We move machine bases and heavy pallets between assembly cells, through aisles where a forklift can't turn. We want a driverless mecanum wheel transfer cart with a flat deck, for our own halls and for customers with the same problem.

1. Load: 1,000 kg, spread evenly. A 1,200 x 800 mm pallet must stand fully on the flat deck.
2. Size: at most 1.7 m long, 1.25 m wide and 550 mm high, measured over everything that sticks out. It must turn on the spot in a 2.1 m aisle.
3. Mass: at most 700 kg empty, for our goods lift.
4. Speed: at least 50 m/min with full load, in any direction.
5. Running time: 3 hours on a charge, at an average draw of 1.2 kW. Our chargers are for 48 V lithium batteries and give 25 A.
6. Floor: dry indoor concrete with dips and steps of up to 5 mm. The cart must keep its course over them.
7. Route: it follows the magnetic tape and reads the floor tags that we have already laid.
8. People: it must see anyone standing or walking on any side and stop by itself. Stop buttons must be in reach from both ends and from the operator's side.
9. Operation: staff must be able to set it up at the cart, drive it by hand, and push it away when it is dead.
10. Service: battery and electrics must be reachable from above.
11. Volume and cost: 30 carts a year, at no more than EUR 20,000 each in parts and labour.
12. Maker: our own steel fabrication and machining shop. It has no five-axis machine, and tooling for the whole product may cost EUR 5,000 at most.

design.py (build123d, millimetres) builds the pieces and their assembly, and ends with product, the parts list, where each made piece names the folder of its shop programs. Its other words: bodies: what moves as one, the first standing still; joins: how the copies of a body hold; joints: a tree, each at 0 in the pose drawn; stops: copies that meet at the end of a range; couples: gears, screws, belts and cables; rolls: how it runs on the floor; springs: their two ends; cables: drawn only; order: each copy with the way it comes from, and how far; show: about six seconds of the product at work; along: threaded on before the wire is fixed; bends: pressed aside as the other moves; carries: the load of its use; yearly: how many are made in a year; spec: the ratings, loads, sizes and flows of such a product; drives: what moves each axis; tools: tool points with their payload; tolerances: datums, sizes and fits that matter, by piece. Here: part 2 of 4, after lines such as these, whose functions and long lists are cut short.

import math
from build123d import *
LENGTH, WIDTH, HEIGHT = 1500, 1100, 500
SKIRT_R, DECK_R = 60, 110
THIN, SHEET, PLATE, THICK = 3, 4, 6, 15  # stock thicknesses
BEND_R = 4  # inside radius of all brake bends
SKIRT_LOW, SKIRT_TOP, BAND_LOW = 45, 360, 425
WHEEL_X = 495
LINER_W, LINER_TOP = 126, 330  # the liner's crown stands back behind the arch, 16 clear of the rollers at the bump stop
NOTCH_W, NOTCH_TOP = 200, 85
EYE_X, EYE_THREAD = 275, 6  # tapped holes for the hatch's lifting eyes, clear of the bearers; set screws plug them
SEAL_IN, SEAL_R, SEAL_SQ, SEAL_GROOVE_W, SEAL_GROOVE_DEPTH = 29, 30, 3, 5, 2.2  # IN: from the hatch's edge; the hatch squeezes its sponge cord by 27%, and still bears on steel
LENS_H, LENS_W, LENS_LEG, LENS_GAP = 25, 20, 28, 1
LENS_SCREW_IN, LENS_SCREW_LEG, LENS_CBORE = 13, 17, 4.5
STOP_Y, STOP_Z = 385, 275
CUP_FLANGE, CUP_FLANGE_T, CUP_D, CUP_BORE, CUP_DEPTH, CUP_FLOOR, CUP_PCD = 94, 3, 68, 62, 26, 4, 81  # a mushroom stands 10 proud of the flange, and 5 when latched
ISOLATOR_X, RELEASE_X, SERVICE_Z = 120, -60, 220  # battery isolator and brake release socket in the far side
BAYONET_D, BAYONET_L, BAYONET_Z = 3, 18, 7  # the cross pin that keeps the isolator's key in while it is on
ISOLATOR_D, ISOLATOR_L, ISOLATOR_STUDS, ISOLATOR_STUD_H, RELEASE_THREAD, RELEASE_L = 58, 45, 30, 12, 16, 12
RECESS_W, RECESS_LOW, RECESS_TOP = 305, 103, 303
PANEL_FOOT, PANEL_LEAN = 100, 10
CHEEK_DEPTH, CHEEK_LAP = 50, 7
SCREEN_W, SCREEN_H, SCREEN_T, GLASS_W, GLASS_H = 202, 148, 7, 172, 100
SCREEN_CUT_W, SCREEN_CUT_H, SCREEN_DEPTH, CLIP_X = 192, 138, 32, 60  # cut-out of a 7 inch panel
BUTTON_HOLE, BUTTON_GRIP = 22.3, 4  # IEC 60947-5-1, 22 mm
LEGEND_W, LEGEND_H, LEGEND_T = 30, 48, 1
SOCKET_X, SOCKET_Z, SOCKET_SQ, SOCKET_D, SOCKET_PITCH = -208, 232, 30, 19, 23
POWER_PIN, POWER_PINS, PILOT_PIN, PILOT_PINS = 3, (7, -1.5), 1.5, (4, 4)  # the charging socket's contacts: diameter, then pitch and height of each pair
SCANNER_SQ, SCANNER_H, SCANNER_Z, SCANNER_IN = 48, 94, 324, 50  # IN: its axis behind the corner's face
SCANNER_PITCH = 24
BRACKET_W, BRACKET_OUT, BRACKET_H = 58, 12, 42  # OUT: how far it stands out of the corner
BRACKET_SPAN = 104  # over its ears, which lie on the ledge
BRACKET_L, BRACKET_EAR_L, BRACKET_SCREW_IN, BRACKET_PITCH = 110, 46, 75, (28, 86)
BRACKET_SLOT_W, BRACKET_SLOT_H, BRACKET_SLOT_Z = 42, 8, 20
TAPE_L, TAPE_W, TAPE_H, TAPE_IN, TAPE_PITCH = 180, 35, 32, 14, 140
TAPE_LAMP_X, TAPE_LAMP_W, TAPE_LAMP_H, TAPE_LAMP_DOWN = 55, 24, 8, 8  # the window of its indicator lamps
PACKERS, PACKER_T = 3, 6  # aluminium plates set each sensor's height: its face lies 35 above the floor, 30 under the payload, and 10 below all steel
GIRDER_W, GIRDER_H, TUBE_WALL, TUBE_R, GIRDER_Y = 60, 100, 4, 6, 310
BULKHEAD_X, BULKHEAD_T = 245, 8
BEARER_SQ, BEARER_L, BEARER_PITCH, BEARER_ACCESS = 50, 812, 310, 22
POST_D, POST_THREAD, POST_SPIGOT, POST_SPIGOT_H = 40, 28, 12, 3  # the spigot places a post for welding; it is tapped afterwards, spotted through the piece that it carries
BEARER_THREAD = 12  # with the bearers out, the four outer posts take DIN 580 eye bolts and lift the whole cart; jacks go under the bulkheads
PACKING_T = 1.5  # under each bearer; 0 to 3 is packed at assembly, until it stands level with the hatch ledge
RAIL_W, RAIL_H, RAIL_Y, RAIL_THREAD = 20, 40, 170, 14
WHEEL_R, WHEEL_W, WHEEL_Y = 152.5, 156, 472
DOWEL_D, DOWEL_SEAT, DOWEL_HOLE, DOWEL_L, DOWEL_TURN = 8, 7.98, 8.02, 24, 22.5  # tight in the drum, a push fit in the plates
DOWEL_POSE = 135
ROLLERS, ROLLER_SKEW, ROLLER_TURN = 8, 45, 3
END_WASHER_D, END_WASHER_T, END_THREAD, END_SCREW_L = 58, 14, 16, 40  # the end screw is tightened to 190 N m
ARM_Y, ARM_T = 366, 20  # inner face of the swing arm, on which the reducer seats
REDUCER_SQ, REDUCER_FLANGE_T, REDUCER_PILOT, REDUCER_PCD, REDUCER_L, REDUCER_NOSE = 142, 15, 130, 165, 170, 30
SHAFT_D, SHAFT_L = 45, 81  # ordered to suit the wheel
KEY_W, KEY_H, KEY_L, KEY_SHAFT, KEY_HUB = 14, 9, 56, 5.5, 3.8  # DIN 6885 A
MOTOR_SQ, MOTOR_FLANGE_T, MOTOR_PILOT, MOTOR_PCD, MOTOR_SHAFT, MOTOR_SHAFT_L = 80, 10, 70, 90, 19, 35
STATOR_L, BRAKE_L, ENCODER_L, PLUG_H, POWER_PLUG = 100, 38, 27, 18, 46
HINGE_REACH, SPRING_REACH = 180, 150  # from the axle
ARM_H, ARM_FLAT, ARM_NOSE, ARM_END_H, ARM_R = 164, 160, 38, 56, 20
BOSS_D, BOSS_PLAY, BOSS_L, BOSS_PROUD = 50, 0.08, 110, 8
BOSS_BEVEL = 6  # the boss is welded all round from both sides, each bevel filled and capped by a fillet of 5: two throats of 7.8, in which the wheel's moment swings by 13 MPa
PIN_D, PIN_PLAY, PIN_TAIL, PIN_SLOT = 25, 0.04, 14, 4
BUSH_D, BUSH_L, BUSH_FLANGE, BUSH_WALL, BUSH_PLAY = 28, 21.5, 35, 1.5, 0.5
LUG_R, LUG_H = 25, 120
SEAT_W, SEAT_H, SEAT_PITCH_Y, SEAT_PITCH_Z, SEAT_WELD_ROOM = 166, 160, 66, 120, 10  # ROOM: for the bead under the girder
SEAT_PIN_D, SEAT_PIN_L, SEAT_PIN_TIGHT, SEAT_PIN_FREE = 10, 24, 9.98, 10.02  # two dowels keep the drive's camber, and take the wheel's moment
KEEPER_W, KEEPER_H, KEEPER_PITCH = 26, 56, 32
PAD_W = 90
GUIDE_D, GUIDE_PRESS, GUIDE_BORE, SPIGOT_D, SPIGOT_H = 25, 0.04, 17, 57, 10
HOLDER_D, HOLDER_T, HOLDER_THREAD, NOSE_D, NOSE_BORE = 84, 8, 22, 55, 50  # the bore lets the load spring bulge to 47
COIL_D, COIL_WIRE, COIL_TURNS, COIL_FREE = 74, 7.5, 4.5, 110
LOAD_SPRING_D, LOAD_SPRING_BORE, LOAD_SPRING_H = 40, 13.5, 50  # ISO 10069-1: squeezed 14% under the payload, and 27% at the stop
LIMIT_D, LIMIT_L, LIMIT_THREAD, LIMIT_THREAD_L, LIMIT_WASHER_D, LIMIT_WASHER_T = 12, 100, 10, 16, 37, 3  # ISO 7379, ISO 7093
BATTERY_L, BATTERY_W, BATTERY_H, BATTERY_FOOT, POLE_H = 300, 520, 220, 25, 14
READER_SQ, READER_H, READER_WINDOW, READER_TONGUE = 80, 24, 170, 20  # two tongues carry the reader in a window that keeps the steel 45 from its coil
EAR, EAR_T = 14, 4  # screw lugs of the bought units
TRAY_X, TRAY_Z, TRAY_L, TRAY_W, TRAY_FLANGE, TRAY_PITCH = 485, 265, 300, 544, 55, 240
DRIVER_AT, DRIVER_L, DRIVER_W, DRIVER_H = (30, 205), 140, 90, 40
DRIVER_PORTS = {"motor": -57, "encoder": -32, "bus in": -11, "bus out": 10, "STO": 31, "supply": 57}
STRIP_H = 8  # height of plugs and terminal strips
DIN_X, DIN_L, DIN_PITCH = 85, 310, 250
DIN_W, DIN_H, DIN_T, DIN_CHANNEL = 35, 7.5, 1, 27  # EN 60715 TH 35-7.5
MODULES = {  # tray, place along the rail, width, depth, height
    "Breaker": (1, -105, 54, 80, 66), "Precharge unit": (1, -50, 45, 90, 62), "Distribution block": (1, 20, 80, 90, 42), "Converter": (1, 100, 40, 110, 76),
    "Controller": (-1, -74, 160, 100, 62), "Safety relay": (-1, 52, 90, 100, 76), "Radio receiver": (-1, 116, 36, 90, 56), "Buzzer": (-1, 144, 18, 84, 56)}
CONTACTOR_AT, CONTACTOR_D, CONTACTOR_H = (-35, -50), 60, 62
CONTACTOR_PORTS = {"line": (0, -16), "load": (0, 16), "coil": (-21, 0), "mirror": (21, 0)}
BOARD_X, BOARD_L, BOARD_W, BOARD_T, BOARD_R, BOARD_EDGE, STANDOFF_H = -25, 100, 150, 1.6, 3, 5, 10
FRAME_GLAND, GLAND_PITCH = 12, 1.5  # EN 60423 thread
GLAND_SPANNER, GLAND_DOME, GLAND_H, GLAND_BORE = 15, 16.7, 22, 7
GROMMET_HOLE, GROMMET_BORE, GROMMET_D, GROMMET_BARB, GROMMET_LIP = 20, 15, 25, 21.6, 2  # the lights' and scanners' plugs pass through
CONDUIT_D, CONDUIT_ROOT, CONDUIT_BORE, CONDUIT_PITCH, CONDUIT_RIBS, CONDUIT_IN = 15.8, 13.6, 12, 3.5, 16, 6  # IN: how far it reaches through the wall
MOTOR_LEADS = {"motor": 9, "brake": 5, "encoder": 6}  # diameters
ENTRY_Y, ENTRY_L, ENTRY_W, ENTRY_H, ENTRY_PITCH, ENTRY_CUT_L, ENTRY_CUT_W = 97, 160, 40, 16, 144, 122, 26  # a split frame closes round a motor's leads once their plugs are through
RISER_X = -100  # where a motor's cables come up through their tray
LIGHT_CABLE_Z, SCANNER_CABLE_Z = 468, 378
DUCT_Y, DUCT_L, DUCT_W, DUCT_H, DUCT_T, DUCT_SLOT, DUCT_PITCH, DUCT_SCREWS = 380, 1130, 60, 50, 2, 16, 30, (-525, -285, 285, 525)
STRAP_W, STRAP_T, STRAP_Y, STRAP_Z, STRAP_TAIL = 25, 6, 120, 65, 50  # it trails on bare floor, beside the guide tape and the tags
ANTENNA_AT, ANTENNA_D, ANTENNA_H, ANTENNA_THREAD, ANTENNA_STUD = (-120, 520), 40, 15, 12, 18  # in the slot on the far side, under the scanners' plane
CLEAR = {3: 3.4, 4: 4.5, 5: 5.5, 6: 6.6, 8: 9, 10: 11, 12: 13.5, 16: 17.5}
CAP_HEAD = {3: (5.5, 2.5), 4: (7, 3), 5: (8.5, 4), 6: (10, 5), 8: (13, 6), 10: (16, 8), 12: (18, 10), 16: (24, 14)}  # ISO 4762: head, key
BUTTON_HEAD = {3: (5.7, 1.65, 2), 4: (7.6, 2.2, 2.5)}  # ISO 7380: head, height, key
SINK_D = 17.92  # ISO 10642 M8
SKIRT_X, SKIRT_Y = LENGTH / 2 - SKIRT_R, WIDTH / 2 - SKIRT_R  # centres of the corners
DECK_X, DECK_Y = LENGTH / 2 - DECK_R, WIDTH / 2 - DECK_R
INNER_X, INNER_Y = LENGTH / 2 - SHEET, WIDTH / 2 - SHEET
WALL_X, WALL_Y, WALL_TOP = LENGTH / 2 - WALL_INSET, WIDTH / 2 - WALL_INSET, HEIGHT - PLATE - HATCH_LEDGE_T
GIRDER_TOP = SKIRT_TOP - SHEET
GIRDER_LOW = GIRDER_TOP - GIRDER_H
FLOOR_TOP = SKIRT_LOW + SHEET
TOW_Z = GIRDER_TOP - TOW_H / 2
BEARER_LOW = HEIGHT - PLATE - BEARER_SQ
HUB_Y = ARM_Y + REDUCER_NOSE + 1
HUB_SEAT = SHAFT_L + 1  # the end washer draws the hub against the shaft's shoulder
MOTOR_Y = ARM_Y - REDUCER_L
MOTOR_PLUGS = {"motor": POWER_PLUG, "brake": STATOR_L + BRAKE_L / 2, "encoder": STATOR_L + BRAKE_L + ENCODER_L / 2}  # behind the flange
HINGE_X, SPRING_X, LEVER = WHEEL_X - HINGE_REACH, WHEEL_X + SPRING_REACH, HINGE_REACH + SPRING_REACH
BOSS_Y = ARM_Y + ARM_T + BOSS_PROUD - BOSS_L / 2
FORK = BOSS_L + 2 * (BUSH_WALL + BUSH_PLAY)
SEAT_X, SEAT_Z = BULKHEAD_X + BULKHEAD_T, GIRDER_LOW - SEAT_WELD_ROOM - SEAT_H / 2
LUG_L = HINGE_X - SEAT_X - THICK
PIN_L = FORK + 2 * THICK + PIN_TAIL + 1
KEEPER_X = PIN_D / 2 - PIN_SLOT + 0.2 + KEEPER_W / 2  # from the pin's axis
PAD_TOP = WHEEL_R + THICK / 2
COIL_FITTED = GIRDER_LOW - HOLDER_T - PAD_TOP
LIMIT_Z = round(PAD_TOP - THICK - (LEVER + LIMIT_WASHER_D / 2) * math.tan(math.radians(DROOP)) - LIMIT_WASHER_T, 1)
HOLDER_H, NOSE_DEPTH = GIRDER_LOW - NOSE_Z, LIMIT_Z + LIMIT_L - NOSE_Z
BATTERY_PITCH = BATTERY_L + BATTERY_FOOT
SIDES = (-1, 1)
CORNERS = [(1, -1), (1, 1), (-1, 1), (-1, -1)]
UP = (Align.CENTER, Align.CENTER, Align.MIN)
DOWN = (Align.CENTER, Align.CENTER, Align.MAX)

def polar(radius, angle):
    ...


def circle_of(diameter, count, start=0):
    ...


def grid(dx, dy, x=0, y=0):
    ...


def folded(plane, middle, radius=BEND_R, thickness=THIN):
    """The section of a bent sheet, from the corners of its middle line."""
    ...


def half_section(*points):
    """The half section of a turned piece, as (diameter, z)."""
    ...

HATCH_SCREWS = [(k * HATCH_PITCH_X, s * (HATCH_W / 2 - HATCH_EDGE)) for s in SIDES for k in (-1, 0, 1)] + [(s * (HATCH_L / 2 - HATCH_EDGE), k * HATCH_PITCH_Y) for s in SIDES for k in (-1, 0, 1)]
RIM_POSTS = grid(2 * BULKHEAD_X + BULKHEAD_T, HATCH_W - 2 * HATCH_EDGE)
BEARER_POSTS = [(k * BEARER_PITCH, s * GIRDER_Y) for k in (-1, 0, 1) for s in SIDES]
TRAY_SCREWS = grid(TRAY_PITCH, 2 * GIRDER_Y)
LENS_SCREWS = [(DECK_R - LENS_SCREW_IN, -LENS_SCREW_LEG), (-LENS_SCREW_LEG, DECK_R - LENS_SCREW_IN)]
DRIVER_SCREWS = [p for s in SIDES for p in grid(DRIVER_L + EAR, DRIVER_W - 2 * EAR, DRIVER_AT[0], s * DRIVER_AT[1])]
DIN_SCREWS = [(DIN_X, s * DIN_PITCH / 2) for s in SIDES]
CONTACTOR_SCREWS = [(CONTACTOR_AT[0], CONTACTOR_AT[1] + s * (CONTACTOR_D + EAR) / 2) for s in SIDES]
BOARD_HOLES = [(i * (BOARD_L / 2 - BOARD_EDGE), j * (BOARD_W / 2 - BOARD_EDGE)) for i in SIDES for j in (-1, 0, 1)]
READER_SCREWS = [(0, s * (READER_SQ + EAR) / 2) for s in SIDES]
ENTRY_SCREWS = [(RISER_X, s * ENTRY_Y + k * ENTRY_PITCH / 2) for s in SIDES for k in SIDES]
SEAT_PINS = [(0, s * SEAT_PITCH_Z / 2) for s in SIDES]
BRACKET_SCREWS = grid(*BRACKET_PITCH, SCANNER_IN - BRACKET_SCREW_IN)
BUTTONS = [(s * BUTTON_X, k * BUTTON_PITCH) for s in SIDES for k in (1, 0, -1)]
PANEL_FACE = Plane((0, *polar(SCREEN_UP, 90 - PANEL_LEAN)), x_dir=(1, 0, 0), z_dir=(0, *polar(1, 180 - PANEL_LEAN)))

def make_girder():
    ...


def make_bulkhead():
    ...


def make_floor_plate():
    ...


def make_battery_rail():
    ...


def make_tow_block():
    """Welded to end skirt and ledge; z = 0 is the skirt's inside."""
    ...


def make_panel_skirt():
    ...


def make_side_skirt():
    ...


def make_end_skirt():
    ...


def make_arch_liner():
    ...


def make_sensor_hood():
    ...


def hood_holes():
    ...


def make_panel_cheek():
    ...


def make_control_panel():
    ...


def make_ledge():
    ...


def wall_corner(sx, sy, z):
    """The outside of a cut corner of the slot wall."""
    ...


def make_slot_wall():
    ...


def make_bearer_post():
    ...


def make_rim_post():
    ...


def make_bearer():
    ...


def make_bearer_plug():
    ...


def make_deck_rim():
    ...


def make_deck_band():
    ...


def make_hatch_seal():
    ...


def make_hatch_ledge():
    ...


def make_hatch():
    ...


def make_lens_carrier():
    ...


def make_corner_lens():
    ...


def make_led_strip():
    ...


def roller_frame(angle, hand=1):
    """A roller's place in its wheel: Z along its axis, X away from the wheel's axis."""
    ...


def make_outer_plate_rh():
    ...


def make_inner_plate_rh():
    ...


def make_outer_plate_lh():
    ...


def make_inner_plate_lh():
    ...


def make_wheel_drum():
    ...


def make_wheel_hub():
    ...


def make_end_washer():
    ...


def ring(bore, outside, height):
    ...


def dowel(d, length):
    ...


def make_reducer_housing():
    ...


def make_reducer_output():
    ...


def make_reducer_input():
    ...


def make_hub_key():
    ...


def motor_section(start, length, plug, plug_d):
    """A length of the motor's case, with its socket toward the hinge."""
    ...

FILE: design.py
def make_servo_stator():
    with BuildPart() as stator:
        add(motor_section(0, STATOR_L, "motor", 24))
        with BuildSketch():
            RectangleRounded(MOTOR_SQ, MOTOR_SQ, 6)
        extrude(amount=-MOTOR_FLANGE_T)
        Cylinder(MOTOR_PILOT / 2 - 0.02, 3, align=UP)
        revolve(half_section((0, 3), (20.1, 3), (20.1, -14), (47, -14), (47, 10 - STATOR_L), (15.1, 10 - STATOR_L), (15.1, -STATOR_L), (0, -STATOR_L)), Axis.Z, mode=Mode.SUBTRACT)
        with Locations(*circle_of(MOTOR_PCD, 4, 45)):
            Hole(CLEAR[6] / 2, MOTOR_FLANGE_T)
    return stator.part


def make_servo_rotor():
    tail = -STATOR_L - BRAKE_L - 10
    with BuildPart() as rotor:
        revolve(half_section((0, MOTOR_SHAFT_L), (MOTOR_SHAFT - 1, MOTOR_SHAFT_L), (MOTOR_SHAFT, MOTOR_SHAFT_L - 0.5), (MOTOR_SHAFT, 3), (20, 3), (20, -14.1), (46, -14.1), (46, 10.1 - STATOR_L), (15, 10.1 - STATOR_L), (15, tail), (0, tail)), Axis.Z)
        with Locations((0, 0, 8)):
            Box(MOTOR_SHAFT / 2 + 2.5, 6, 25, align=(Align.MIN, Align.CENTER, Align.MIN))  # its key
    return rotor.part


def make_servo_brake():
    with BuildPart() as brake:
        add(motor_section(STATOR_L, BRAKE_L, "brake", 14))
        Hole(15.4 / 2)
    return brake.part


def make_servo_encoder():
    with BuildPart() as encoder:
        add(motor_section(STATOR_L + BRAKE_L, ENCODER_L, "encoder", 16))
        chamfer(encoder.edges().group_by(Axis.Z)[0], 3)
        Hole(15.4 / 2, STATOR_L + BRAKE_L + 12)
    return encoder.part


# ================================================================ suspension
def make_swing_arm():
    nose, tail = -HINGE_REACH - ARM_NOSE, SPRING_REACH + PAD_W / 2 + ARM_R
    upper = [(tail, ARM_END_H / 2), (ARM_FLAT / 2, ARM_H / 2), (-ARM_FLAT / 2, ARM_H / 2), (nose, ARM_END_H / 2 + 5)]
    with BuildPart() as arm:
        with BuildSketch():
            Polygon(*upper, *[(x, -y) for x, y in reversed(upper)], align=None)
            fillet(vertices(), ARM_R)
        extrude(amount=ARM_T)
        Hole(REDUCER_PILOT / 2)
        with Locations((-HINGE_REACH, 0, ARM_T), Location((-HINGE_REACH, 0, 0), (180, 0, 0))):
            CounterSinkHole(BOSS_D / 2, BOSS_D / 2 + BOSS_BEVEL, counter_sink_angle=90)  # bevelled from both sides for welding
        with Locations(*circle_of(REDUCER_PCD, 4, 45)):
            Hole(12 / 2)
    return arm.part


def make_hinge_boss():
    with BuildPart() as boss:
        Cylinder((BOSS_D - BOSS_PLAY) / 2, BOSS_L)
        Hole(BUSH_D / 2)
        chamfer(boss.edges().filter_by(GeomType.CIRCLE), 1)
    return boss.part


def make_spring_pad():
    reach = ARM_Y - GIRDER_Y
    with BuildPart() as pad:
        with BuildSketch():
            Circle(PAD_W / 2)
            Rectangle(PAD_W, reach, align=(Align.CENTER, Align.MIN))
        extrude(amount=THICK)
        Hole(GUIDE_D / 2)
    return pad.part


def make_spring_guide():
    tight = GUIDE_D + GUIDE_PRESS
    with BuildPart() as guide:
        revolve(half_section((GUIDE_BORE, 1 - THICK), (tight - 1, 1 - THICK), (tight, 2 - THICK), (tight, 0), (SPIGOT_D, 0), (SPIGOT_D, SPIGOT_H - 0.5), (SPIGOT_D - 1, SPIGOT_H), (GUIDE_BORE + 2, SPIGOT_H), (GUIDE_BORE, SPIGOT_H - 1)), Axis.Z)
    return guide.part


def make_spring_holder():
    """Hangs under the girder; Z points down."""
    floor, step = HOLDER_H - NOSE_DEPTH, HOLDER_T + SPIGOT_H
    with BuildPart() as holder:
        revolve(half_section((0, 0), (HOLDER_D, 0), (HOLDER_D, HOLDER_T), (SPIGOT_D, HOLDER_T), (SPIGOT_D, step), (NOSE_D, step + 5), (NOSE_D, HOLDER_H - 0.5), (NOSE_D - 1, HOLDER_H), (NOSE_BORE + 1, HOLDER_H), (NOSE_BORE, HOLDER_H - 0.5), (NOSE_BORE, floor), (0, floor)), Axis.Z)
        with Locations((0, 0, floor)):
            Hole(LIMIT_THREAD / 2, HOLDER_THREAD)
    return holder.part


def make_coil_spring():
    return ring(COIL_D - 2 * COIL_WIRE, COIL_D, COIL_FITTED)


def make_load_spring():
    return ring(LOAD_SPRING_BORE, LOAD_SPRING_D, LOAD_SPRING_H)


def make_limit_screw():
    with BuildPart() as screw:
        Cylinder(18 / 2, 9, align=UP)
        Cylinder(LIMIT_D / 2, LIMIT_L, align=DOWN)
        Cylinder(LIMIT_THREAD / 2, LIMIT_L + LIMIT_THREAD_L, align=DOWN)
        with BuildSketch(Plane.XY.offset(9)):
            RegularPolygon(6 / 2, 6, major_radius=False)
        extrude(amount=-5, mode=Mode.SUBTRACT)
    return screw.part


def make_limit_washer():
    return ring(LIMIT_D + 1, LIMIT_WASHER_D, LIMIT_WASHER_T)


def make_seat_base():
    with BuildPart() as base:
        with BuildSketch():
            RectangleRounded(SEAT_W, SEAT_H, 8)
            with GridLocations(SEAT_PITCH_Y, SEAT_PITCH_Z, 2, 2):
                Circle(12 / 2, mode=Mode.SUBTRACT)
            with Locations(*SEAT_PINS):
                Circle(SEAT_PIN_TIGHT / 2, mode=Mode.SUBTRACT)
        extrude(amount=THICK)
    return base.part


def seat_lug(with_keeper):
    slope = math.degrees(math.atan2(LUG_H / 2, -LUG_L) - math.acos(LUG_R / math.hypot(LUG_L, LUG_H / 2)))
    x, y = polar(LUG_R, slope)
    with BuildPart() as lug:
        with BuildSketch():
            with BuildLine():
                Polyline((x, y), (-LUG_L, LUG_H / 2), (-LUG_L, -LUG_H / 2), (x, -y))
                ThreePointArc((x, -y), (LUG_R, 0), (x, y))
            make_face()
        extrude(amount=THICK)
        Hole(PIN_D / 2)
        if with_keeper:
            with Locations(*[(-KEEPER_X, s * KEEPER_PITCH / 2) for s in SIDES]):
                Hole(6 / 2)
    return lug.part


def make_outer_lug():
    return seat_lug(False)


def make_inner_lug():
    return seat_lug(True)


def make_hinge_pin():
    """z = 0 is the inner lug's outside, on which the keeper plate lies."""
    with BuildPart() as pin:
        with Locations((0, 0, -PIN_TAIL)):
            Cylinder((PIN_D - PIN_PLAY) / 2, PIN_L, align=UP)
        chamfer(pin.edges().filter_by(GeomType.CIRCLE), 1)
        with Locations((PIN_SLOT - PIN_D / 2, 0, 0.2)):
            Box(PIN_D, PIN_D, PLATE + 0.4, align=(Align.MAX, Align.CENTER, Align.MAX), mode=Mode.SUBTRACT)  # slot for the keeper plate
    return pin.part


def make_keeper_plate():
    with BuildPart() as keeper:
        with BuildSketch():
            RectangleRounded(KEEPER_W, KEEPER_H, 3)
            with GridLocations(0, KEEPER_PITCH, 1, 2):
                Circle(CLEAR[6] / 2, mode=Mode.SUBTRACT)
        extrude(amount=PLATE)
    return keeper.part


def make_hinge_bush():
    low = BUSH_WALL - BUSH_L
    with BuildPart() as bush:
        revolve(half_section((PIN_D, low), (BUSH_D - 0.4, low), (BUSH_D, low + 0.6), (BUSH_D, 0), (BUSH_FLANGE, 0), (BUSH_FLANGE, BUSH_WALL), (PIN_D + 2, BUSH_WALL), (PIN_D, BUSH_WALL - 1)), Axis.Z)
    return bush.part


# ================================================================ fittings in the skirt
def make_stop_cup():
    low, flange = -CUP_DEPTH - CUP_FLOOR, CUP_FLANGE_T
    with BuildPart() as cup:
        revolve(half_section((BUTTON_HOLE, low), (CUP_D - 2, low), (CUP_D, low + 1), (CUP_D, 0), (CUP_FLANGE, 0), (CUP_FLANGE, flange - 1), (CUP_FLANGE - 2, flange), (CUP_BORE + 3, flange), (CUP_BORE, flange - 1.5), (CUP_BORE, -CUP_DEPTH), (BUTTON_HOLE, -CUP_DEPTH)), Axis.Z)
        with Locations(*circle_of(CUP_PCD, 4, 45)):
            Hole(5 / 2)
    return cup.part


def make_legend_plate():
    with BuildPart() as legend:
        with BuildSketch():
            with Locations((0, (LEGEND_H - LEGEND_W) / 2)):
                RectangleRounded(LEGEND_W, LEGEND_H, 3)
            Circle(BUTTON_HOLE / 2, mode=Mode.SUBTRACT)
        extrude(amount=LEGEND_T)
    return legend.part


def make_scanner_bracket():
    """Its origin lies under the scanner's axis, on the underside; +X points out of the corner."""
    front = SCANNER_IN + BRACKET_OUT
    back, half, bend = front - BRACKET_L, BRACKET_W / 2 - THIN / 2, BEND_R + THIN
    with BuildPart() as bracket:
        cheeks = [(-half, BRACKET_H), (-half, THIN / 2), (half, THIN / 2), (half, BRACKET_H)]
        extrude(folded(Plane.YZ.offset(back + BRACKET_EAR_L), cheeks), amount=BRACKET_L - BRACKET_EAR_L - bend - 1, dir=(1, 0, 0))
        ear = [(half, THIN / 2), (half, BRACKET_H - THIN / 2), (BRACKET_SPAN / 2, BRACKET_H - THIN / 2)]
        extrude(folded(Plane.YZ.offset(back), [(-y, z) for y, z in reversed(ear)] + ear), amount=BRACKET_EAR_L, dir=(1, 0, 0))
        with Locations((back + BRACKET_EAR_L, 0, BRACKET_H)):
            Box(THIN, BRACKET_SPAN, bend + THIN, align=(Align.MIN, Align.CENTER, Align.MAX), mode=Mode.SUBTRACT)  # relief beside the ears' bends
        lip = [(back + BRACKET_EAR_L, THIN / 2), (front - THIN / 2, THIN / 2), (front - THIN / 2, BRACKET_H)]
        extrude(folded(Plane.XZ, lip), amount=BRACKET_W / 2 - bend - 1, both=True)
        with BuildSketch(Plane.YZ.offset(front - THIN)):
            with Locations((0, bend + 1)):
                Rectangle(BRACKET_W, BRACKET_H - bend - 1, align=(Align.CENTER, Align.MIN))
        extrude(amount=THIN)
        with Locations(*[(front - THIN - 0.5, s * half, bend + 1) for s in SIDES]):
            Box(bend, THIN, BRACKET_H - bend - 1, align=(Align.MAX, Align.CENTER, Align.MIN))  # the cheeks close the corners
        with BuildSketch(Plane.YZ.offset(front - THIN)):
            with Locations((0, BRACKET_SLOT_Z)):
                RectangleRounded(BRACKET_SLOT_W, BRACKET_SLOT_H, 2)
        extrude(amount=THIN, mode=Mode.SUBTRACT)
        with GridLocations(0, SCANNER_PITCH, 1, 2):
            Hole(CLEAR[4] / 2)
        with Locations(*BRACKET_SCREWS):
            Hole(5 / 2)
    return bracket.part


SCANNER_BASE_H, SCANNER_WINDOW_H = 64, 24


def make_scanner_body():
    with BuildPart() as scanner:
        with BuildSketch():
            RectangleRounded(SCANNER_SQ, SCANNER_SQ, 5)
        extrude(amount=SCANNER_BASE_H)
        chamfer(scanner.edges().group_by(Axis.Z)[0], 3)
        with GridLocations(0, SCANNER_PITCH, 1, 2):
            Cylinder(4 / 2, 8, align=UP, mode=Mode.SUBTRACT)
    return scanner.part


def make_scanner_window():
    low = SCANNER_BASE_H
    with BuildPart() as window:
        revolve(half_section((0, low), (SCANNER_SQ - 1, low), (SCANNER_SQ - 4, low + SCANNER_WINDOW_H), (SCANNER_SQ - 2, low + SCANNER_WINDOW_H), (SCANNER_SQ - 2, SCANNER_H - 1), (SCANNER_SQ - 4, SCANNER_H), (0, SCANNER_H)), Axis.Z)
    return window.part


def make_tape_sensor():
    with BuildPart() as sensor:
        Box(TAPE_L, TAPE_W, TAPE_H, align=DOWN)
        chamfer(sensor.edges().filter_by(Axis.X), 2)
        with Locations(*[Location((s * TAPE_PITCH / 2, 0, -TAPE_H), (180, 0, 0)) for s in SIDES]):
            CounterBoreHole(CLEAR[4] / 2, 8 / 2, TAPE_H - EAR_T, TAPE_H)
        with BuildSketch(Plane.XZ.offset(TAPE_W / 2)):
            with Locations((TAPE_LAMP_X, -TAPE_LAMP_DOWN)):
                RectangleRounded(TAPE_LAMP_W, TAPE_LAMP_H, 2)
        extrude(amount=-0.5, mode=Mode.SUBTRACT)
    return sensor.part


def make_sensor_packer():
    with BuildPart() as packer:
        with BuildSketch():
            RectangleRounded(TAPE_L, TAPE_W, 3)
            with GridLocations(TAPE_PITCH, 0, 2, 1):
                Circle(CLEAR[4] / 2, mode=Mode.SUBTRACT)
        extrude(amount=PACKER_T)
    return packer.part


def make_charge_socket():
    with BuildPart() as socket:
        with BuildSketch():
            RectangleRounded(SOCKET_SQ, SOCKET_SQ, 3)
            with GridLocations(SOCKET_PITCH, SOCKET_PITCH, 2, 2):
                Circle(CLEAR[3] / 2, mode=Mode.SUBTRACT)
        extrude(amount=2)
        with Locations((0, 0, 8)):
            Cylinder(SOCKET_D / 2, 30, align=DOWN)
        add(make_charge_socket_insert(), mode=Mode.SUBTRACT)
        with Locations((0, 0, 8)):
            Hole(SOCKET_D / 2 - 2, 12)
    return socket.part


def make_charge_socket_insert():
    with BuildPart() as insert:
        with Locations((0, 0, -4)):
            Cylinder(SOCKET_D / 2 - 2, 10, align=UP)
            Cylinder(SOCKET_D / 2 - 1, 2, align=UP)
        for d, (pitch, y) in ((POWER_PIN, POWER_PINS), (PILOT_PIN, PILOT_PINS)):
            with Locations(*[(s * pitch / 2, y, 6) for s in SIDES]):
                Hole(d / 2, 8)
    return insert.part


# Bought 22 mm operators: the collar seats at z = 0, and nut and contacts lie behind the panel.
COLLAR_D, COLLAR_H, BARREL_D, BARREL_L, CONTACT_DEPTH, MUSHROOM_D, MUSHROOM_TOP = 29.5, 11, 22, 13, 47, 40, 39
KEY_EYE_Z, KEY_RING_D, KEY_RING_WIRE, KEY_RING_T = 36, 20, 1.6, 2.4


def make_operator_body():
    with BuildPart() as body:
        Cylinder(COLLAR_D / 2, COLLAR_H, align=UP)
        chamfer(body.edges().group_by(Axis.Z)[-1], 1.2)
        Cylinder(BARREL_D / 2, BARREL_L, align=DOWN)
        with Locations((0, 0, COLLAR_H)):
            Hole(18.3 / 2, 6)
    return body.part


def make_operator_nut():
    with BuildPart() as nut:
        with Locations((0, 0, -BUTTON_GRIP - 3)):
            Cylinder(29 / 2, 6)
            with PolarLocations(29 / 2, 6):
                Cylinder(1.5, 6, mode=Mode.SUBTRACT)
            Hole(BARREL_D / 2)
    return nut.part


def contact_blocks(count):
    with BuildPart() as contacts:
        with BuildSketch(Plane.XY.offset(-BARREL_L)):
            RectangleRounded(COLLAR_D, COLLAR_D, 2)
        extrude(amount=-6)
        with Locations((0, 0, -BARREL_L - 6)):
            Box(10 * count, 38, CONTACT_DEPTH - BARREL_L - 6, align=DOWN)
        with Locations((0, 0, -CONTACT_DEPTH)):
            with GridLocations(10, 28, count, 2):
                Cylinder(3.2, 4, mode=Mode.SUBTRACT)  # terminal screws
    return contacts.part


def make_stop_head():
    with BuildPart() as head:
        with Locations((0, 0, MUSHROOM_TOP)):
            Cylinder(MUSHROOM_D / 2, 19, align=DOWN)
            fillet(head.edges().group_by(Axis.Z)[-1], 8)
            Cylinder(18 / 2, MUSHROOM_TOP - COLLAR_H + 1, align=DOWN)
    return head.part


def make_selector_handle():
    with BuildPart() as handle:
        with Locations((0, 0, COLLAR_H - 6)):
            Cylinder(18 / 2, 7, align=UP)
        with BuildSketch(Plane.XY.offset(COLLAR_H + 0.5)):
            RectangleRounded(8, 27, 3.5, rotation=45)
        extrude(amount=15)
    return handle.part


def make_switch_key():
    with BuildPart() as key:
        with Locations((0, 0, COLLAR_H - 6)):
            Cylinder(18 / 2, 7, align=UP)
        with BuildSketch(Plane.YZ.rotated((0, 0, 45))):
            with Locations((0, 31)):
                RectangleRounded(22, 22, 7)
            with Locations((0, 16)):
                Rectangle(8, 12)
            with Locations((0, KEY_EYE_Z)):
                Circle(2.5, mode=Mode.SUBTRACT)
        extrude(amount=1.1, both=True)
    return key.part


def make_key_ring():
    return ring(KEY_RING_D - 2 * KEY_RING_WIRE, KEY_RING_D, KEY_RING_T)  # its two turns are drawn as one


def make_button_cap():
    with BuildPart() as cap:
        with Locations((0, 0, COLLAR_H - 6)):
            Cylinder(18 / 2, 8, align=UP)
        chamfer(cap.edges().group_by(Axis.Z)[-1], 1)
    return cap.part


def make_lamp_lens():
    with BuildPart() as lens:
        with Locations((0, 0, COLLAR_H)):
            Cylinder(COLLAR_D / 2, 9, align=UP)
            fillet(lens.edges().group_by(Axis.Z)[-1], 4)
            Cylinder(18 / 2, 6, align=DOWN)
    return lens.part


def make_isolator_body():
    """z = 0 is the cup's floor, as for the operators."""
    with BuildPart() as body:
        with Locations((0, 0, -CUP_FLOOR)):
            Cylinder(ISOLATOR_D / 2, ISOLATOR_L, align=DOWN)
            chamfer(body.edges().group_by(Axis.Z)[0], 3)
            Cylinder(BARREL_D / 2, CUP_FLOOR + BARREL_L, align=UP)
        with Locations(*[(s * ISOLATOR_STUDS / 2, 0, -CUP_FLOOR - ISOLATOR_L) for s in SIDES]):
            Cylinder(10, ISOLATOR_STUD_H, align=DOWN)  # M10 studs under rubber caps
        with Locations((0, 0, BARREL_L)):
            Hole(14.3 / 2, 10)
        with Locations((0, 0, BAYONET_Z)):
            Cylinder(BAYONET_L / 2 + 0.4, BAYONET_D + 0.2, mode=Mode.SUBTRACT)
            Box(BAYONET_D + 0.6, BAYONET_L + 0.4, BARREL_L, align=UP, mode=Mode.SUBTRACT)  # the key comes out at "off"
    return body.part


def make_isolator_nut():
    with BuildPart() as nut:
        with BuildSketch():
            RegularPolygon(28 / 2, 6, major_radius=False)
        extrude(amount=5)
        Hole(BARREL_D / 2)
    return nut.part


def make_isolator_key():
    with BuildPart() as key:
        with Locations((0, 0, BARREL_L - 10)):
            Cylinder(14 / 2, 16, align=UP)
        with Locations((0, 0, BAYONET_Z)):
            Cylinder(BAYONET_D / 2, BAYONET_L, rotation=(0, 90, 0))
        with BuildSketch(Plane.XY.offset(BARREL_L + 4)):
            SlotOverall(46, 10)
        extrude(amount=18)
        chamfer(key.edges().group_by(Axis.Z)[-1], 2)
    return key.part


def make_release_socket():
    with BuildPart() as socket:
        with BuildSketch():
            RegularPolygon(19 / 2, 6, major_radius=False)
        extrude(amount=4)
        Cylinder(15 / 2, 11, align=UP)  # its screw cap
        chamfer(socket.edges().group_by(Axis.Z)[-1], 1)
        Cylinder(RELEASE_THREAD / 2, RELEASE_L, align=DOWN)
    return socket.part


def make_touchscreen():
    with BuildPart() as screen:
        with BuildSketch():
            RectangleRounded(SCREEN_W, SCREEN_H, 4)
        extrude(amount=SCREEN_T)
        chamfer(screen.edges().group_by(Axis.Z)[-1], 2)
        with BuildSketch():
            RectangleRounded(SCREEN_CUT_W - 0.4, SCREEN_CUT_H - 0.4, 3)
        extrude(amount=-SCREEN_DEPTH)
        with Locations((0, 0, SCREEN_T)):
            Box(GLASS_W, GLASS_H, 4, align=DOWN, mode=Mode.SUBTRACT)
        with Locations(*[(x, y, -14) for x, y in grid(2 * CLIP_X, SCREEN_CUT_H - 2)]):
            Box(12, 6, 6, mode=Mode.SUBTRACT)  # pockets for its clips
    return screen.part


def make_touchscreen_glass():
    with BuildPart() as glass:
        with Locations((0, 0, SCREEN_T - 4)):
            Box(GLASS_W - 2, GLASS_H - 2, 2, align=UP)
    return glass.part


def make_touchscreen_clip():
    with BuildPart() as clip:
        with Locations((0, 4, -14)):
            Box(12, 14, 6)
        with Locations((0, 6, -THIN)):
            Cylinder(2, 22, align=DOWN)  # its screw bears on the panel's back
    return clip.part


# ================================================================ electrics
def tray(holes, standoffs=()):
    """A pan that hangs between the girders, and shields the electrics from the wheels' spray; z = 0 is its floor's upper face."""
    side, end, top, relief = TRAY_W / 2 + SHEET / 2, TRAY_L / 2 - SHEET / 2, GIRDER_TOP - TRAY_Z + SHEET / 2, BEND_R + SHEET + 1
    half = [(side, -SHEET / 2), (side, top), (side + TRAY_FLANGE, top)]
    with BuildPart() as pan:
        extrude(folded(Plane.YZ, [(-y, z) for y, z in reversed(half)] + half, thickness=SHEET), amount=TRAY_L / 2 - SHEET - 0.5, both=True)
        with Locations(*[(s * TRAY_L / 2, 0, -SHEET) for s in SIDES]):
            Box(2 * relief, 2 * TRAY_W, 2 * relief, mode=Mode.SUBTRACT)  # leaves the corner reliefs, which also drain it
        extrude(folded(Plane.XZ, [(-end, top - relief), (-end, -SHEET / 2), (end, -SHEET / 2), (end, top - relief)], thickness=SHEET), amount=TRAY_W / 2 + SHEET - relief, both=True)
        with Locations(*[(s * end, 0, relief - SHEET) for s in SIDES]):
            Box(SHEET, TRAY_W + 2 * SHEET, top + SHEET - 2 * relief, align=UP)  # the end walls close the corners
        with BuildSketch():
            with Locations(*[(RISER_X, s * ENTRY_Y) for s in SIDES]):
                RectangleRounded(ENTRY_CUT_W, ENTRY_CUT_L, 3)
        extrude(amount=-SHEET, mode=Mode.SUBTRACT)
        for points, d in ((TRAY_SCREWS, CLEAR[4] + 1), (holes + ENTRY_SCREWS, 4), (standoffs, 3)):
            if points:
                with Locations(*points):
                    Hole(d / 2)
    return pan.part


def standoff_places():
    return [(BOARD_X + x, y) for x, y in BOARD_HOLES]


def make_power_tray():
    return tray(DRIVER_SCREWS + DIN_SCREWS + CONTACTOR_SCREWS)


def make_control_tray():
    return tray(DRIVER_SCREWS + DIN_SCREWS, standoff_places())


def make_interface_board():
    with BuildPart() as board:
        with BuildSketch():
            RectangleRounded(BOARD_L, BOARD_W, BOARD_R)
            with Locations(*BOARD_HOLES):
                Circle(3.2 / 2, mode=Mode.SUBTRACT)
        extrude(amount=BOARD_T)
    return board.part


def make_standoff():
    with BuildPart() as standoff:
        with BuildSketch():
            RegularPolygon(5.5 / 2, 6, major_radius=False, rotation=30)
        extrude(amount=STANDOFF_H)
        Cylinder(3 / 2, 6, align=DOWN)
        with Locations((0, 0, STANDOFF_H)):
            Hole(3 / 2, 6)
    return standoff.part


BATTERY_POLES = {"plus": (100, -90), "minus": (100, -20), "charge": (-100, -200), "data": (-100, 110)}


def make_battery():
    with BuildPart() as battery:
        Box(BATTERY_L, BATTERY_W, BATTERY_H, align=UP)
        fillet(battery.edges().filter_by(Axis.Z), 6)
        Box(BATTERY_L + 2 * BATTERY_FOOT, 2 * RAIL_Y + BATTERY_FOOT, EAR_T, align=UP)
        with Locations(*grid(BATTERY_PITCH, 2 * RAIL_Y)):
            Hole(CLEAR[6] / 2 + 0.5)
        with Locations(*[(x, y, BATTERY_H) for x, y in BATTERY_POLES.values()]):
            Cylinder(13, POLE_H, align=UP)  # keyed, touch-proof plugs
        for s in SIDES:
            with BuildSketch(Plane.XZ.offset(s * (BATTERY_W / 2 - 25))):
                with Locations((0, BATTERY_H)):
                    RectangleRounded(120, 70, 14)  # lifting handles
                    RectangleRounded(100, 50, 6, mode=Mode.SUBTRACT)
            extrude(amount=5, both=True)
    return battery.part


def make_servo_driver():
    with BuildPart() as driver:
        Box(DRIVER_L + 2 * EAR, DRIVER_W, EAR_T, align=UP)
        Box(DRIVER_L, DRIVER_W, DRIVER_H, align=UP)
        with GridLocations(DRIVER_L + EAR, DRIVER_W - 2 * EAR, 2, 2):
            Hole(CLEAR[4] / 2)
        with Locations(*[(0, s * y, DRIVER_H) for s in SIDES for y in (26, 33, 40)]):
            Box(DRIVER_L, 4, 20, align=DOWN, mode=Mode.SUBTRACT)  # cooling fins
        for port, x in DRIVER_PORTS.items():
            with Locations((x, 0, DRIVER_H)):
                Box(*((20, 38) if port in ("motor", "supply") else (13, 18)), STRIP_H, align=UP)
    return driver.part


def make_din_rail():
    with BuildPart() as rail:
        Box(DIN_CHANNEL, DIN_L, DIN_H, align=UP)
        with Locations((0, 0, DIN_H)):
            Box(DIN_W, DIN_L, DIN_T, align=DOWN)
            Box(DIN_CHANNEL - 2 * DIN_T, DIN_L, DIN_H - DIN_T, align=DOWN, mode=Mode.SUBTRACT)
        with GridLocations(0, DIN_PITCH, 1, 2):
            Hole(CLEAR[4] / 2)
    return rail.part


def rail_module(name):
    """A unit that clips on the rail, with a terminal strip along each edge of its top; z = 0 lies on the rail."""
    width, depth, height = MODULES[name][2:]
    with BuildPart() as module:
        with Locations((0, 0, -4)):
            Box(depth, width, height + 4, align=UP)
        with BuildSketch(Plane.XZ):
            half = [(DIN_W / 2, 0), (DIN_W / 2, -DIN_T), (DIN_W / 2 - 0.6, -DIN_T), (DIN_W / 2 + 0.6, -4)]
            Polygon(*half, *[(-x, z) for x, z in reversed(half)], align=None)
        extrude(amount=width, both=True, mode=Mode.SUBTRACT)
        with Locations((0, 0, height)):
            with GridLocations(depth - 18, 0, 2, 1):
                Box(14, width - 2, STRIP_H, align=UP)
            Box(depth / 3, width - 6, 4, align=UP)  # lever, display or indicator
    return module.part


def make_contactor():
    with BuildPart() as contactor:
        with BuildSketch():
            SlotOverall(CONTACTOR_D + 2 * EAR, 20, rotation=90)
            with GridLocations(0, CONTACTOR_D + EAR, 1, 2):
                Circle(CLEAR[4] / 2, mode=Mode.SUBTRACT)
        extrude(amount=EAR_T)
        Cylinder(CONTACTOR_D / 2, CONTACTOR_H, align=UP)
        with BuildSketch(Plane.XY.offset(CONTACTOR_H)):
            with Locations(CONTACTOR_PORTS["line"], CONTACTOR_PORTS["load"]):
                SlotOverall(30, 14)  # covers of the main studs
            with Locations(CONTACTOR_PORTS["coil"], CONTACTOR_PORTS["mirror"]):
                Circle(6)
        extrude(amount=STRIP_H)
    return contactor.part


def make_tag_reader():
    with BuildPart() as reader:
        with BuildSketch():
            RectangleRounded(READER_SQ, READER_SQ, 6)
        extrude(amount=READER_H)
        Box(24, READER_SQ + 2 * EAR, EAR_T, align=UP)
        with Locations(*READER_SCREWS):
            Hole(CLEAR[4] / 2)
    return reader.part


def make_antenna():
    with BuildPart() as antenna:
        Cylinder(ANTENNA_D / 2, ANTENNA_H, align=UP)
        fillet(antenna.edges().group_by(Axis.Z)[-1], 6)
        Cylinder(ANTENNA_THREAD / 2, ANTENNA_STUD, align=DOWN)
    return antenna.part

def make_antenna_nut():
    with BuildPart() as nut:  # ISO 4035 M12
        with BuildSketch():
            RegularPolygon(18 / 2, 6, major_radius=False)
        extrude(amount=6)
        Hole(ANTENNA_THREAD / 2)
    return nut.part


def make_wiring_duct():
    with BuildPart() as duct:
        Box(DUCT_L, DUCT_W, DUCT_H, align=UP)
        with Locations((0, 0, DUCT_T)):
            Box(DUCT_L, DUCT_W - 2 * DUCT_T, DUCT_H, align=UP, mode=Mode.SUBTRACT)
        with Locations((0, 0, 2 * DUCT_T)):
            with GridLocations(DUCT_PITCH, 0, DUCT_L // DUCT_PITCH, 1):
                Box(DUCT_SLOT, DUCT_W, DUCT_H - 4 * DUCT_T, align=UP, mode=Mode.SUBTRACT)
        with BuildSketch():
            with Locations(*[(x, 0) for x in DUCT_SCREWS]):
                SlotOverall(10, CLEAR[4])
        extrude(amount=DUCT_T, mode=Mode.SUBTRACT)
    return duct.part


def make_duct_lid():
    with BuildPart() as lid:
        with Locations((0, 0, DUCT_H + DUCT_T)):
            Box(DUCT_L, DUCT_W + 2 * DUCT_T, 3 * DUCT_T, align=DOWN)
        Box(DUCT_L, DUCT_W, DUCT_H, align=UP, mode=Mode.SUBTRACT)
    return lid.part


def make_ledge_gland():
    neck = 0.8 * GLAND_SPANNER
    with BuildPart() as gland:
        revolve(half_section((0, -8), (FRAME_GLAND, -8), (FRAME_GLAND, 0), (neck, 0), (neck, 5.5), (GLAND_DOME, 5.5), (GLAND_DOME, GLAND_H - 6), (neck, GLAND_H), (0, GLAND_H)), Axis.Z)
        with BuildSketch():
            RegularPolygon(GLAND_SPANNER / 2, 6, major_radius=False)
        extrude(amount=3.5)
        Hole(GLAND_BORE / 2)
    return gland.part


def make_cable_entry():
    with BuildPart() as entry:
        with BuildSketch():
            RectangleRounded(ENTRY_W, ENTRY_L, 5)
            with GridLocations(0, ENTRY_PITCH, 1, 2):
                Circle(CLEAR[4] / 2, mode=Mode.SUBTRACT)
            for name, d in MOTOR_LEADS.items():
                with Locations((0, MOTOR_Y - MOTOR_PLUGS[name] - ENTRY_Y)):
                    Circle(d / 2 + 0.25, mode=Mode.SUBTRACT)
        extrude(amount=ENTRY_H)  # its two halves and their slit inserts are drawn as one
    return entry.part


def make_wall_grommet():
    tip = -THIN - GROMMET_LIP
    with BuildPart() as grommet:
        revolve(half_section((GROMMET_BORE, GROMMET_LIP), (GROMMET_D - 2, GROMMET_LIP), (GROMMET_D, 0), (GROMMET_HOLE, 0), (GROMMET_HOLE, -THIN), (GROMMET_BARB, -THIN), (GROMMET_HOLE - 1, tip), (GROMMET_BORE, tip)), Axis.Z)
    return grommet.part


def make_scanner_conduit():
    with BuildPart() as conduit:
        Cylinder(CONDUIT_ROOT / 2, CONDUIT_RIBS * CONDUIT_PITCH, align=UP)
        with Locations(*[(0, 0, (k + 0.5) * CONDUIT_PITCH) for k in range(CONDUIT_RIBS)]):
            Cylinder(CONDUIT_D / 2, 0.6 * CONDUIT_PITCH)
        Hole(CONDUIT_BORE / 2)
    return conduit.part


def make_static_strap():
    with BuildPart() as strap:
        floor = STRAP_T / 2 - STRAP_Z
        extrude(folded(Plane.YZ, [(14, STRAP_T / 2), (floor, STRAP_T / 2), (floor, STRAP_TAIL)], 15, STRAP_T), amount=STRAP_W / 2, both=True)  # its tail trails on the floor
        Hole(CLEAR[6] / 2)  # the screw bears on a steel eyelet, which isn't drawn
    return strap.part


# ================================================================ standard screws
def cap_screw(d, length):
    head, key = CAP_HEAD[d]
    with BuildPart() as screw:
        revolve(half_section((0, d), (head - d / 5, d), (head, 0.9 * d), (head, 0), (d, 0), (d, 0.4 - length), (d - 0.8, -length), (0, -length)), Axis.Z)
        with BuildSketch(Plane.XY.offset(d)):
            RegularPolygon(key / 2, 6, major_radius=False)
        extrude(amount=-0.55 * d, mode=Mode.SUBTRACT)
    return screw.part


def button_screw(d, length):
    head, height, key = BUTTON_HEAD[d]
    with BuildPart() as screw:
        with BuildSketch(Plane.XZ):
            with BuildLine():
                Polyline((head / 2, 0.3), (head / 2, 0), (d / 2, 0), (d / 2, -length), (0, -length), (0, height), (0.65 * key, height))
                RadiusArc((0.65 * key, height), (head / 2, 0.3), d)
            make_face()
        revolve(axis=Axis.Z)
        with BuildSketch(Plane.XY.offset(height)):
            RegularPolygon(key / 2, 6, major_radius=False)
        extrude(amount=-0.6 * height, mode=Mode.SUBTRACT)
    return screw.part


def countersunk_screw(length):
    with BuildPart() as screw:
        revolve(half_section((0, 0), (SINK_D, 0), (8, 4 - SINK_D / 2), (8, 0.8 - length), (6.4, -length), (0, -length)), Axis.Z)
        with BuildSketch():
            RegularPolygon(5 / 2, 6, major_radius=False)
        extrude(amount=-3.5, mode=Mode.SUBTRACT)
    return screw.part


def set_screw(d, length):
    with BuildPart() as screw:
        Cylinder(d / 2, length, align=DOWN)
        chamfer(screw.edges().group_by(Axis.Z)[0], d / 10)
        with BuildSketch():
            RegularPolygon(d / 4, 6, major_radius=False)
        extrude(amount=-0.4 * length, mode=Mode.SUBTRACT)
    return screw.part


# ================================================================ places
PARKED = Rot(Z=-90)  # the cart's front faces the shop's -Y
FLIP = Rot(X=180)
ENDS = [Rot(Z=0), Rot(Z=180)]  # front, rear
HANDS = [sx * sy for sx, sy in CORNERS]  # seen from above, the top rollers point to the cart's centre


def place(origin, z_dir, x_dir):
    return Plane(origin, x_dir=x_dir, z_dir=z_dir).location


def on_axle(sx, sy, y, x=WHEEL_X):
    """At axle height: Z points outboard, X to the cart's end."""
    return place((sx * x, sy * y, WHEEL_R), (0, sy, 0), (sx, 0, 0))


def in_wheel(sx, sy, y=WHEEL_Y):
    return place((sx * WHEEL_X, sy * y, WHEEL_R), (0, sy, 0), (-sy, 0, 0)) * Rot(Z=DOWEL_POSE - sx * sy * DOWEL_TURN)


def at_spring(sx, sy, z):
    return Location((sx * SPRING_X, sy * GIRDER_Y, z), 90 - 90 * sy)


def at_seat(sx, sy, x):
    return place((sx * x, sy * BOSS_Y, SEAT_Z), (sx, 0, 0), (0, 1, 0))


WHEELS = [in_wheel(*c) for c in CORNERS]
ROLLER_PLACES = [w * roller_frame(h * ROLLER_TURN + 360 * k / ROLLERS, h) for w, h in zip(WHEELS, HANDS) for k in range(ROLLERS)]
ROLLER_ENDS = [r * end for r in ROLLER_PLACES for end in (Rot(), FLIP)]
LENSES = [Location((sx * DECK_X, sy * DECK_Y, BAND_LOW), 90 * (k - 1)) for k, (sx, sy) in enumerate(CORNERS)]
SCANNERS = [end * Location((SKIRT_X, -SKIRT_Y, SCANNER_Z), -45) * Pos(SKIRT_R - SCANNER_IN, 0) for end in ENDS]
CUPS = [place((sx * LENGTH / 2, sy * STOP_Y, STOP_Z), (sx, 0, 0), (0, 0, 1)) for sx, sy in CORNERS]
TOWS = [place((s * INNER_X, 0, TOW_Z), (s, 0, 0), (0, 1, 0)) for s in (1, -1)]
ISOLATOR_CUP = place((ISOLATOR_X, WIDTH / 2, SERVICE_Z), (0, 1, 0), (0, 0, 1))
ISOLATOR = ISOLATOR_CUP * Pos(0, 0, -CUP_DEPTH)
RELEASE = place((RELEASE_X, WIDTH / 2, SERVICE_Z), (0, 1, 0), (0, 0, 1))
HOODS = [Rot(Z=turn) * Pos(0, -reach) for turn, reach in ((0, INNER_Y), (90, INNER_X), (180, INNER_Y), (270, INNER_X))]
TAPES = [hood * Pos(0, hood_holes()[0][1], NOTCH_TOP - PACKERS * PACKER_T) for hood in HOODS]
PANEL = Pos(0, -INNER_Y, PANEL_FOOT) * PANEL_FACE.location
OPERATORS = [PANEL * Pos(x, y, LEGEND_T) for x, y in BUTTONS]  # left: key, two selectors; right: stop, lamp, reset
STOPS = [cup * Pos(0, 0, -CUP_DEPTH) for cup in CUPS] + [OPERATORS[3]]
SOCKET = place((SOCKET_X, -WIDTH / 2, SOCKET_Z), (0, -1, 0), (1, 0, 0))
TRAYS = {1: Pos(TRAY_X, 0, TRAY_Z), -1: Location((-TRAY_X, 0, TRAY_Z), 180)}
DRIVERS = [TRAYS[sx] * Pos(DRIVER_AT[0], sx * sy * DRIVER_AT[1]) for sx, sy in CORNERS]
ON_RAIL = {name: TRAYS[end] * Pos(DIN_X, y, DIN_H) for name, (end, y, *_) in MODULES.items()}
CONTACTOR = TRAYS[1] * Pos(*CONTACTOR_AT)
BOARD = TRAYS[-1] * Pos(BOARD_X, 0, STANDOFF_H)
DUCTS = [Pos(0, s * DUCT_Y, SKIRT_TOP) for s in SIDES]
STRAP = place((SEAT_X, STRAP_Y, STRAP_Z), (1, 0, 0), (0, 1, 0))
WALL_HOLES = [wall_corner(sx, sy, LIGHT_CABLE_Z).location for sx, sy in CORNERS] + [wall_corner(s, -s, SCANNER_CABLE_Z).location for s in (1, -1)]


def copies(piece, places):
    return [PARKED * at * piece for at in places]


def spread(places, points, z=0, turn=Rot()):
    return [at * Pos(x, y, z) * turn for at in places for x, y in points]


if __name__ == "__main__":
    HERE = [Location()]
    m4x8, m6x12, body, nut, blocks = cap_screw(4, 8), cap_screw(6, 12), make_operator_body(), make_operator_nut(), contact_blocks(1)
    assembly = Compound(children=[
        *copies(make_girder(), [Pos(0, s * GIRDER_Y, GIRDER_TOP - GIRDER_H / 2) for s in SIDES]),  # Girder
        *copies(make_bulkhead(), [end * Plane.YZ.offset(BULKHEAD_X).location for end in ENDS]),  # Bulkhead
        PARKED * Pos(0, 0, SKIRT_LOW) * make_floor_plate(),  # Floor plate-1
        *copies(make_battery_rail(), [Pos(0, s * RAIL_Y, FLOOR_TOP + RAIL_H / 2) for s in SIDES]),  # Battery rail
        PARKED * Plane.XZ.offset(INNER_Y).location * make_panel_skirt(),  # Panel skirt-1
        PARKED * ENDS[1] * Plane.XZ.offset(INNER_Y).location * make_side_skirt(),  # Side skirt-1
        *copies(make_end_skirt(), ENDS),  # End skirt
        *copies(make_arch_liner(), [Pos(sx * WHEEL_X, sy * (INNER_Y - LINER_W / 2)) for sx, sy in CORNERS]),  # Arch liner
        *copies(make_sensor_hood(), HOODS),  # Sensor hood
        *copies(make_panel_cheek(), [place((x, -INNER_Y, PANEL_FOOT - CHEEK_LAP), (1, 0, 0), (0, 1, 0)) for x in (-RECESS_W / 2 - THIN, RECESS_W / 2)]),  # Panel cheek
        PARKED * Pos(0, -INNER_Y, PANEL_FOOT) * make_control_panel(),  # Control panel-1
        PARKED * Pos(0, 0, GIRDER_TOP) * make_ledge(),  # Ledge-1
        *copies(make_slot_wall(), ENDS),  # Slot wall
        *copies(make_bearer_post(), spread(HERE, BEARER_POSTS, GIRDER_TOP)),  # Bearer post
        *copies(make_rim_post(), spread(HERE, RIM_POSTS, SKIRT_TOP)),  # Rim post
        *copies(make_tow_block(), TOWS),  # Tow block
        *copies(make_spring_holder(), [at_spring(*c, GIRDER_LOW) * FLIP for c in CORNERS]),  # Spring holder
        PARKED * Pos(0, 0, HEIGHT - PLATE) * make_deck_rim(),  # Deck rim-1
        *copies(make_deck_band(), [end * Pos(0, 0, BAND_LOW) for end in ENDS]),  # Deck band
        PARKED * Pos(0, 0, WALL_TOP) * make_hatch_ledge(),  # Hatch ledge-1
        *copies(make_lens_carrier(), [at * Pos(0, 0, LENS_H) for at in LENSES]),  # Lens carrier
        *copies(make_corner_lens(), LENSES),  # Corner lens
        *copies(make_led_strip(), LENSES),  # LED strip
        *copies(cap_screw(4, 25), spread(LENSES, LENS_SCREWS, LENS_CBORE, FLIP)),  # Lens screw, nylon patch lock
        *copies(countersunk_screw(20), spread(HERE, RIM_POSTS, HEIGHT - PLATE)),  # Rim screw
        *copies(ring(BEARER_THREAD + 1, POST_D, PACKING_T), spread(HERE, BEARER_POSTS, BEARER_LOW - PACKING_T)),  # Bearer packing
        *copies(make_bearer(), [Pos(k * BEARER_PITCH, 0, BEARER_LOW + BEARER_SQ / 2) for k in (-1, 0, 1)]),  # Bearer
        *copies(make_bearer_plug(), [place((k * BEARER_PITCH, s * BEARER_L / 2, BEARER_LOW + BEARER_SQ / 2), (0, s, 0), (1, 0, 0)) for k in (-1, 0, 1) for s in SIDES]),  # Bearer plug
        *copies(cap_screw(BEARER_THREAD, 25), spread(HERE, BEARER_POSTS, BEARER_LOW + TUBE_WALL)),  # Bearer screw
        PARKED * Pos(0, 0, HEIGHT - PLATE - SEAL_GROOVE_DEPTH) * make_hatch_seal(),  # Hatch seal-1
        PARKED * Pos(0, 0, HEIGHT - PLATE) * make_hatch(),  # Hatch-1
        *copies(set_screw(EYE_THREAD, PLATE), [Pos(s * EYE_X, 0, HEIGHT) for s in SIDES]),  # Eye plug
        *copies(countersunk_screw(16), spread(HERE, HATCH_SCREWS, HEIGHT)),  # Hatch screw
        *copies(make_seat_base(), [at_seat(*c, SEAT_X) for c in CORNERS]),  # Seat base
        *copies(make_outer_lug(), [on_axle(*c, BOSS_Y + FORK / 2, HINGE_X) for c in CORNERS]),  # Outer lug
        *copies(make_inner_lug(), [on_axle(*c, BOSS_Y - FORK / 2 - THICK, HINGE_X) for c in CORNERS]),  # Inner lug
        *copies(cap_screw(12, 25), spread([at_seat(*c, BULKHEAD_X) for c in CORNERS], grid(SEAT_PITCH_Y, SEAT_PITCH_Z), -2.5, FLIP)),  # Seat screw
        *copies(ring(13, 24, 2.5), spread([at_seat(*c, BULKHEAD_X) for c in CORNERS], grid(SEAT_PITCH_Y, SEAT_PITCH_Z), -2.5)),  # Seat washer
        *copies(dowel(SEAT_PIN_D, SEAT_PIN_L), spread([at_seat(*c, SEAT_X + THICK) for c in CORNERS], SEAT_PINS, -SEAT_PIN_L)),  # Seat dowel
        *copies(make_hinge_pin(), [on_axle(*c, BOSS_Y - FORK / 2 - THICK, HINGE_X) for c in CORNERS]),  # Hinge pin
        *copies(make_keeper_plate(), [on_axle(*c, BOSS_Y - FORK / 2 - THICK - PLATE, HINGE_X - KEEPER_X) for c in CORNERS]),  # Keeper plate
        *copies(cap_screw(6, 20), spread([on_axle(*c, BOSS_Y - FORK / 2 - THICK - PLATE, HINGE_X - KEEPER_X) for c in CORNERS], [(0, s * KEEPER_PITCH / 2) for s in SIDES], 0, FLIP)),  # Keeper screw
        *copies(make_swing_arm(), [on_axle(*c, ARM_Y) for c in CORNERS]),  # Swing arm
        *copies(make_hinge_boss(), [on_axle(*c, BOSS_Y, HINGE_X) for c in CORNERS]),  # Hinge boss
        *copies(make_hinge_bush(), [on_axle(*c, BOSS_Y, HINGE_X) * end * Pos(0, 0, BOSS_L / 2) for c in CORNERS for end in (Rot(), FLIP)]),  # Hinge bush
        *copies(make_spring_pad(), [at_spring(*c, PAD_TOP - THICK) for c in CORNERS]),  # Spring pad
        *copies(make_spring_guide(), [at_spring(*c, PAD_TOP) for c in CORNERS]),  # Spring guide
        *copies(make_load_spring(), [at_spring(*c, PAD_TOP + SPIGOT_H) for c in CORNERS]),  # Load spring
        *copies(make_coil_spring(), [at_spring(*c, PAD_TOP) for c in CORNERS]),  # Coil spring
        *copies(make_limit_screw(), [at_spring(*c, LIMIT_Z) * FLIP for c in CORNERS]),  # Limit screw
        *copies(make_limit_washer(), [at_spring(*c, LIMIT_Z) for c in CORNERS]),  # Limit washer
        *copies(make_reducer_housing(), [on_axle(*c, ARM_Y) for c in CORNERS]),  # Reducer housing
        *copies(make_reducer_output(), [in_wheel(*c, ARM_Y) for c in CORNERS]),  # Reducer output
        *copies(make_reducer_input(), [on_axle(*c, ARM_Y) for c in CORNERS]),  # Reducer input
        *copies(cap_screw(12, 30), spread([on_axle(*c, ARM_Y) for c in CORNERS], circle_of(REDUCER_PCD, 4, 45), -REDUCER_FLANGE_T, FLIP)),  # Reducer screw
        *copies(make_servo_stator(), [on_axle(*c, MOTOR_Y) for c in CORNERS]),  # Servo stator
        *copies(make_servo_rotor(), [on_axle(*c, MOTOR_Y) for c in CORNERS]),  # Servo rotor
        *copies(make_servo_brake(), [on_axle(*c, MOTOR_Y) for c in CORNERS]),  # Servo brake
        *copies(make_servo_encoder(), [on_axle(*c, MOTOR_Y) for c in CORNERS]),  # Servo encoder
        *copies(cap_screw(6, 20), spread([on_axle(*c, MOTOR_Y) for c in CORNERS], circle_of(MOTOR_PCD, 4, 45), -MOTOR_FLANGE_T, FLIP)),  # Motor screw
        *copies(make_hub_key(), [in_wheel(*c, HUB_Y + SHAFT_L / 2) * Pos(SHAFT_D / 2 - KEY_SHAFT, 0) * Rot(Y=90) for c in CORNERS]),  # Hub key
        *copies(make_wheel_hub(), [in_wheel(*c, HUB_Y) for c in CORNERS]),  # Wheel hub
        *copies(make_end_washer(), [in_wheel(*c, HUB_Y + HUB_SEAT) for c in CORNERS]),  # End washer
        *copies(cap_screw(END_THREAD, END_SCREW_L), [in_wheel(*c, HUB_Y + HUB_SEAT + END_WASHER_T) for c in CORNERS]),  # End screw, thread lock
        *copies(make_outer_plate_lh(), WHEELS[0::2]),  # Outer plate LH
        *copies(make_outer_plate_rh(), WHEELS[1::2]),  # Outer plate RH
        *copies(make_inner_plate_lh(), [w * FLIP for w in WHEELS[0::2]]),  # Inner plate LH
        *copies(make_inner_plate_rh(), [w * FLIP for w in WHEELS[1::2]]),  # Inner plate RH
        *copies(make_wheel_drum(), [w * Rot(Z=h * DOWEL_TURN) for w, h in zip(WHEELS, HANDS)]),  # Wheel drum
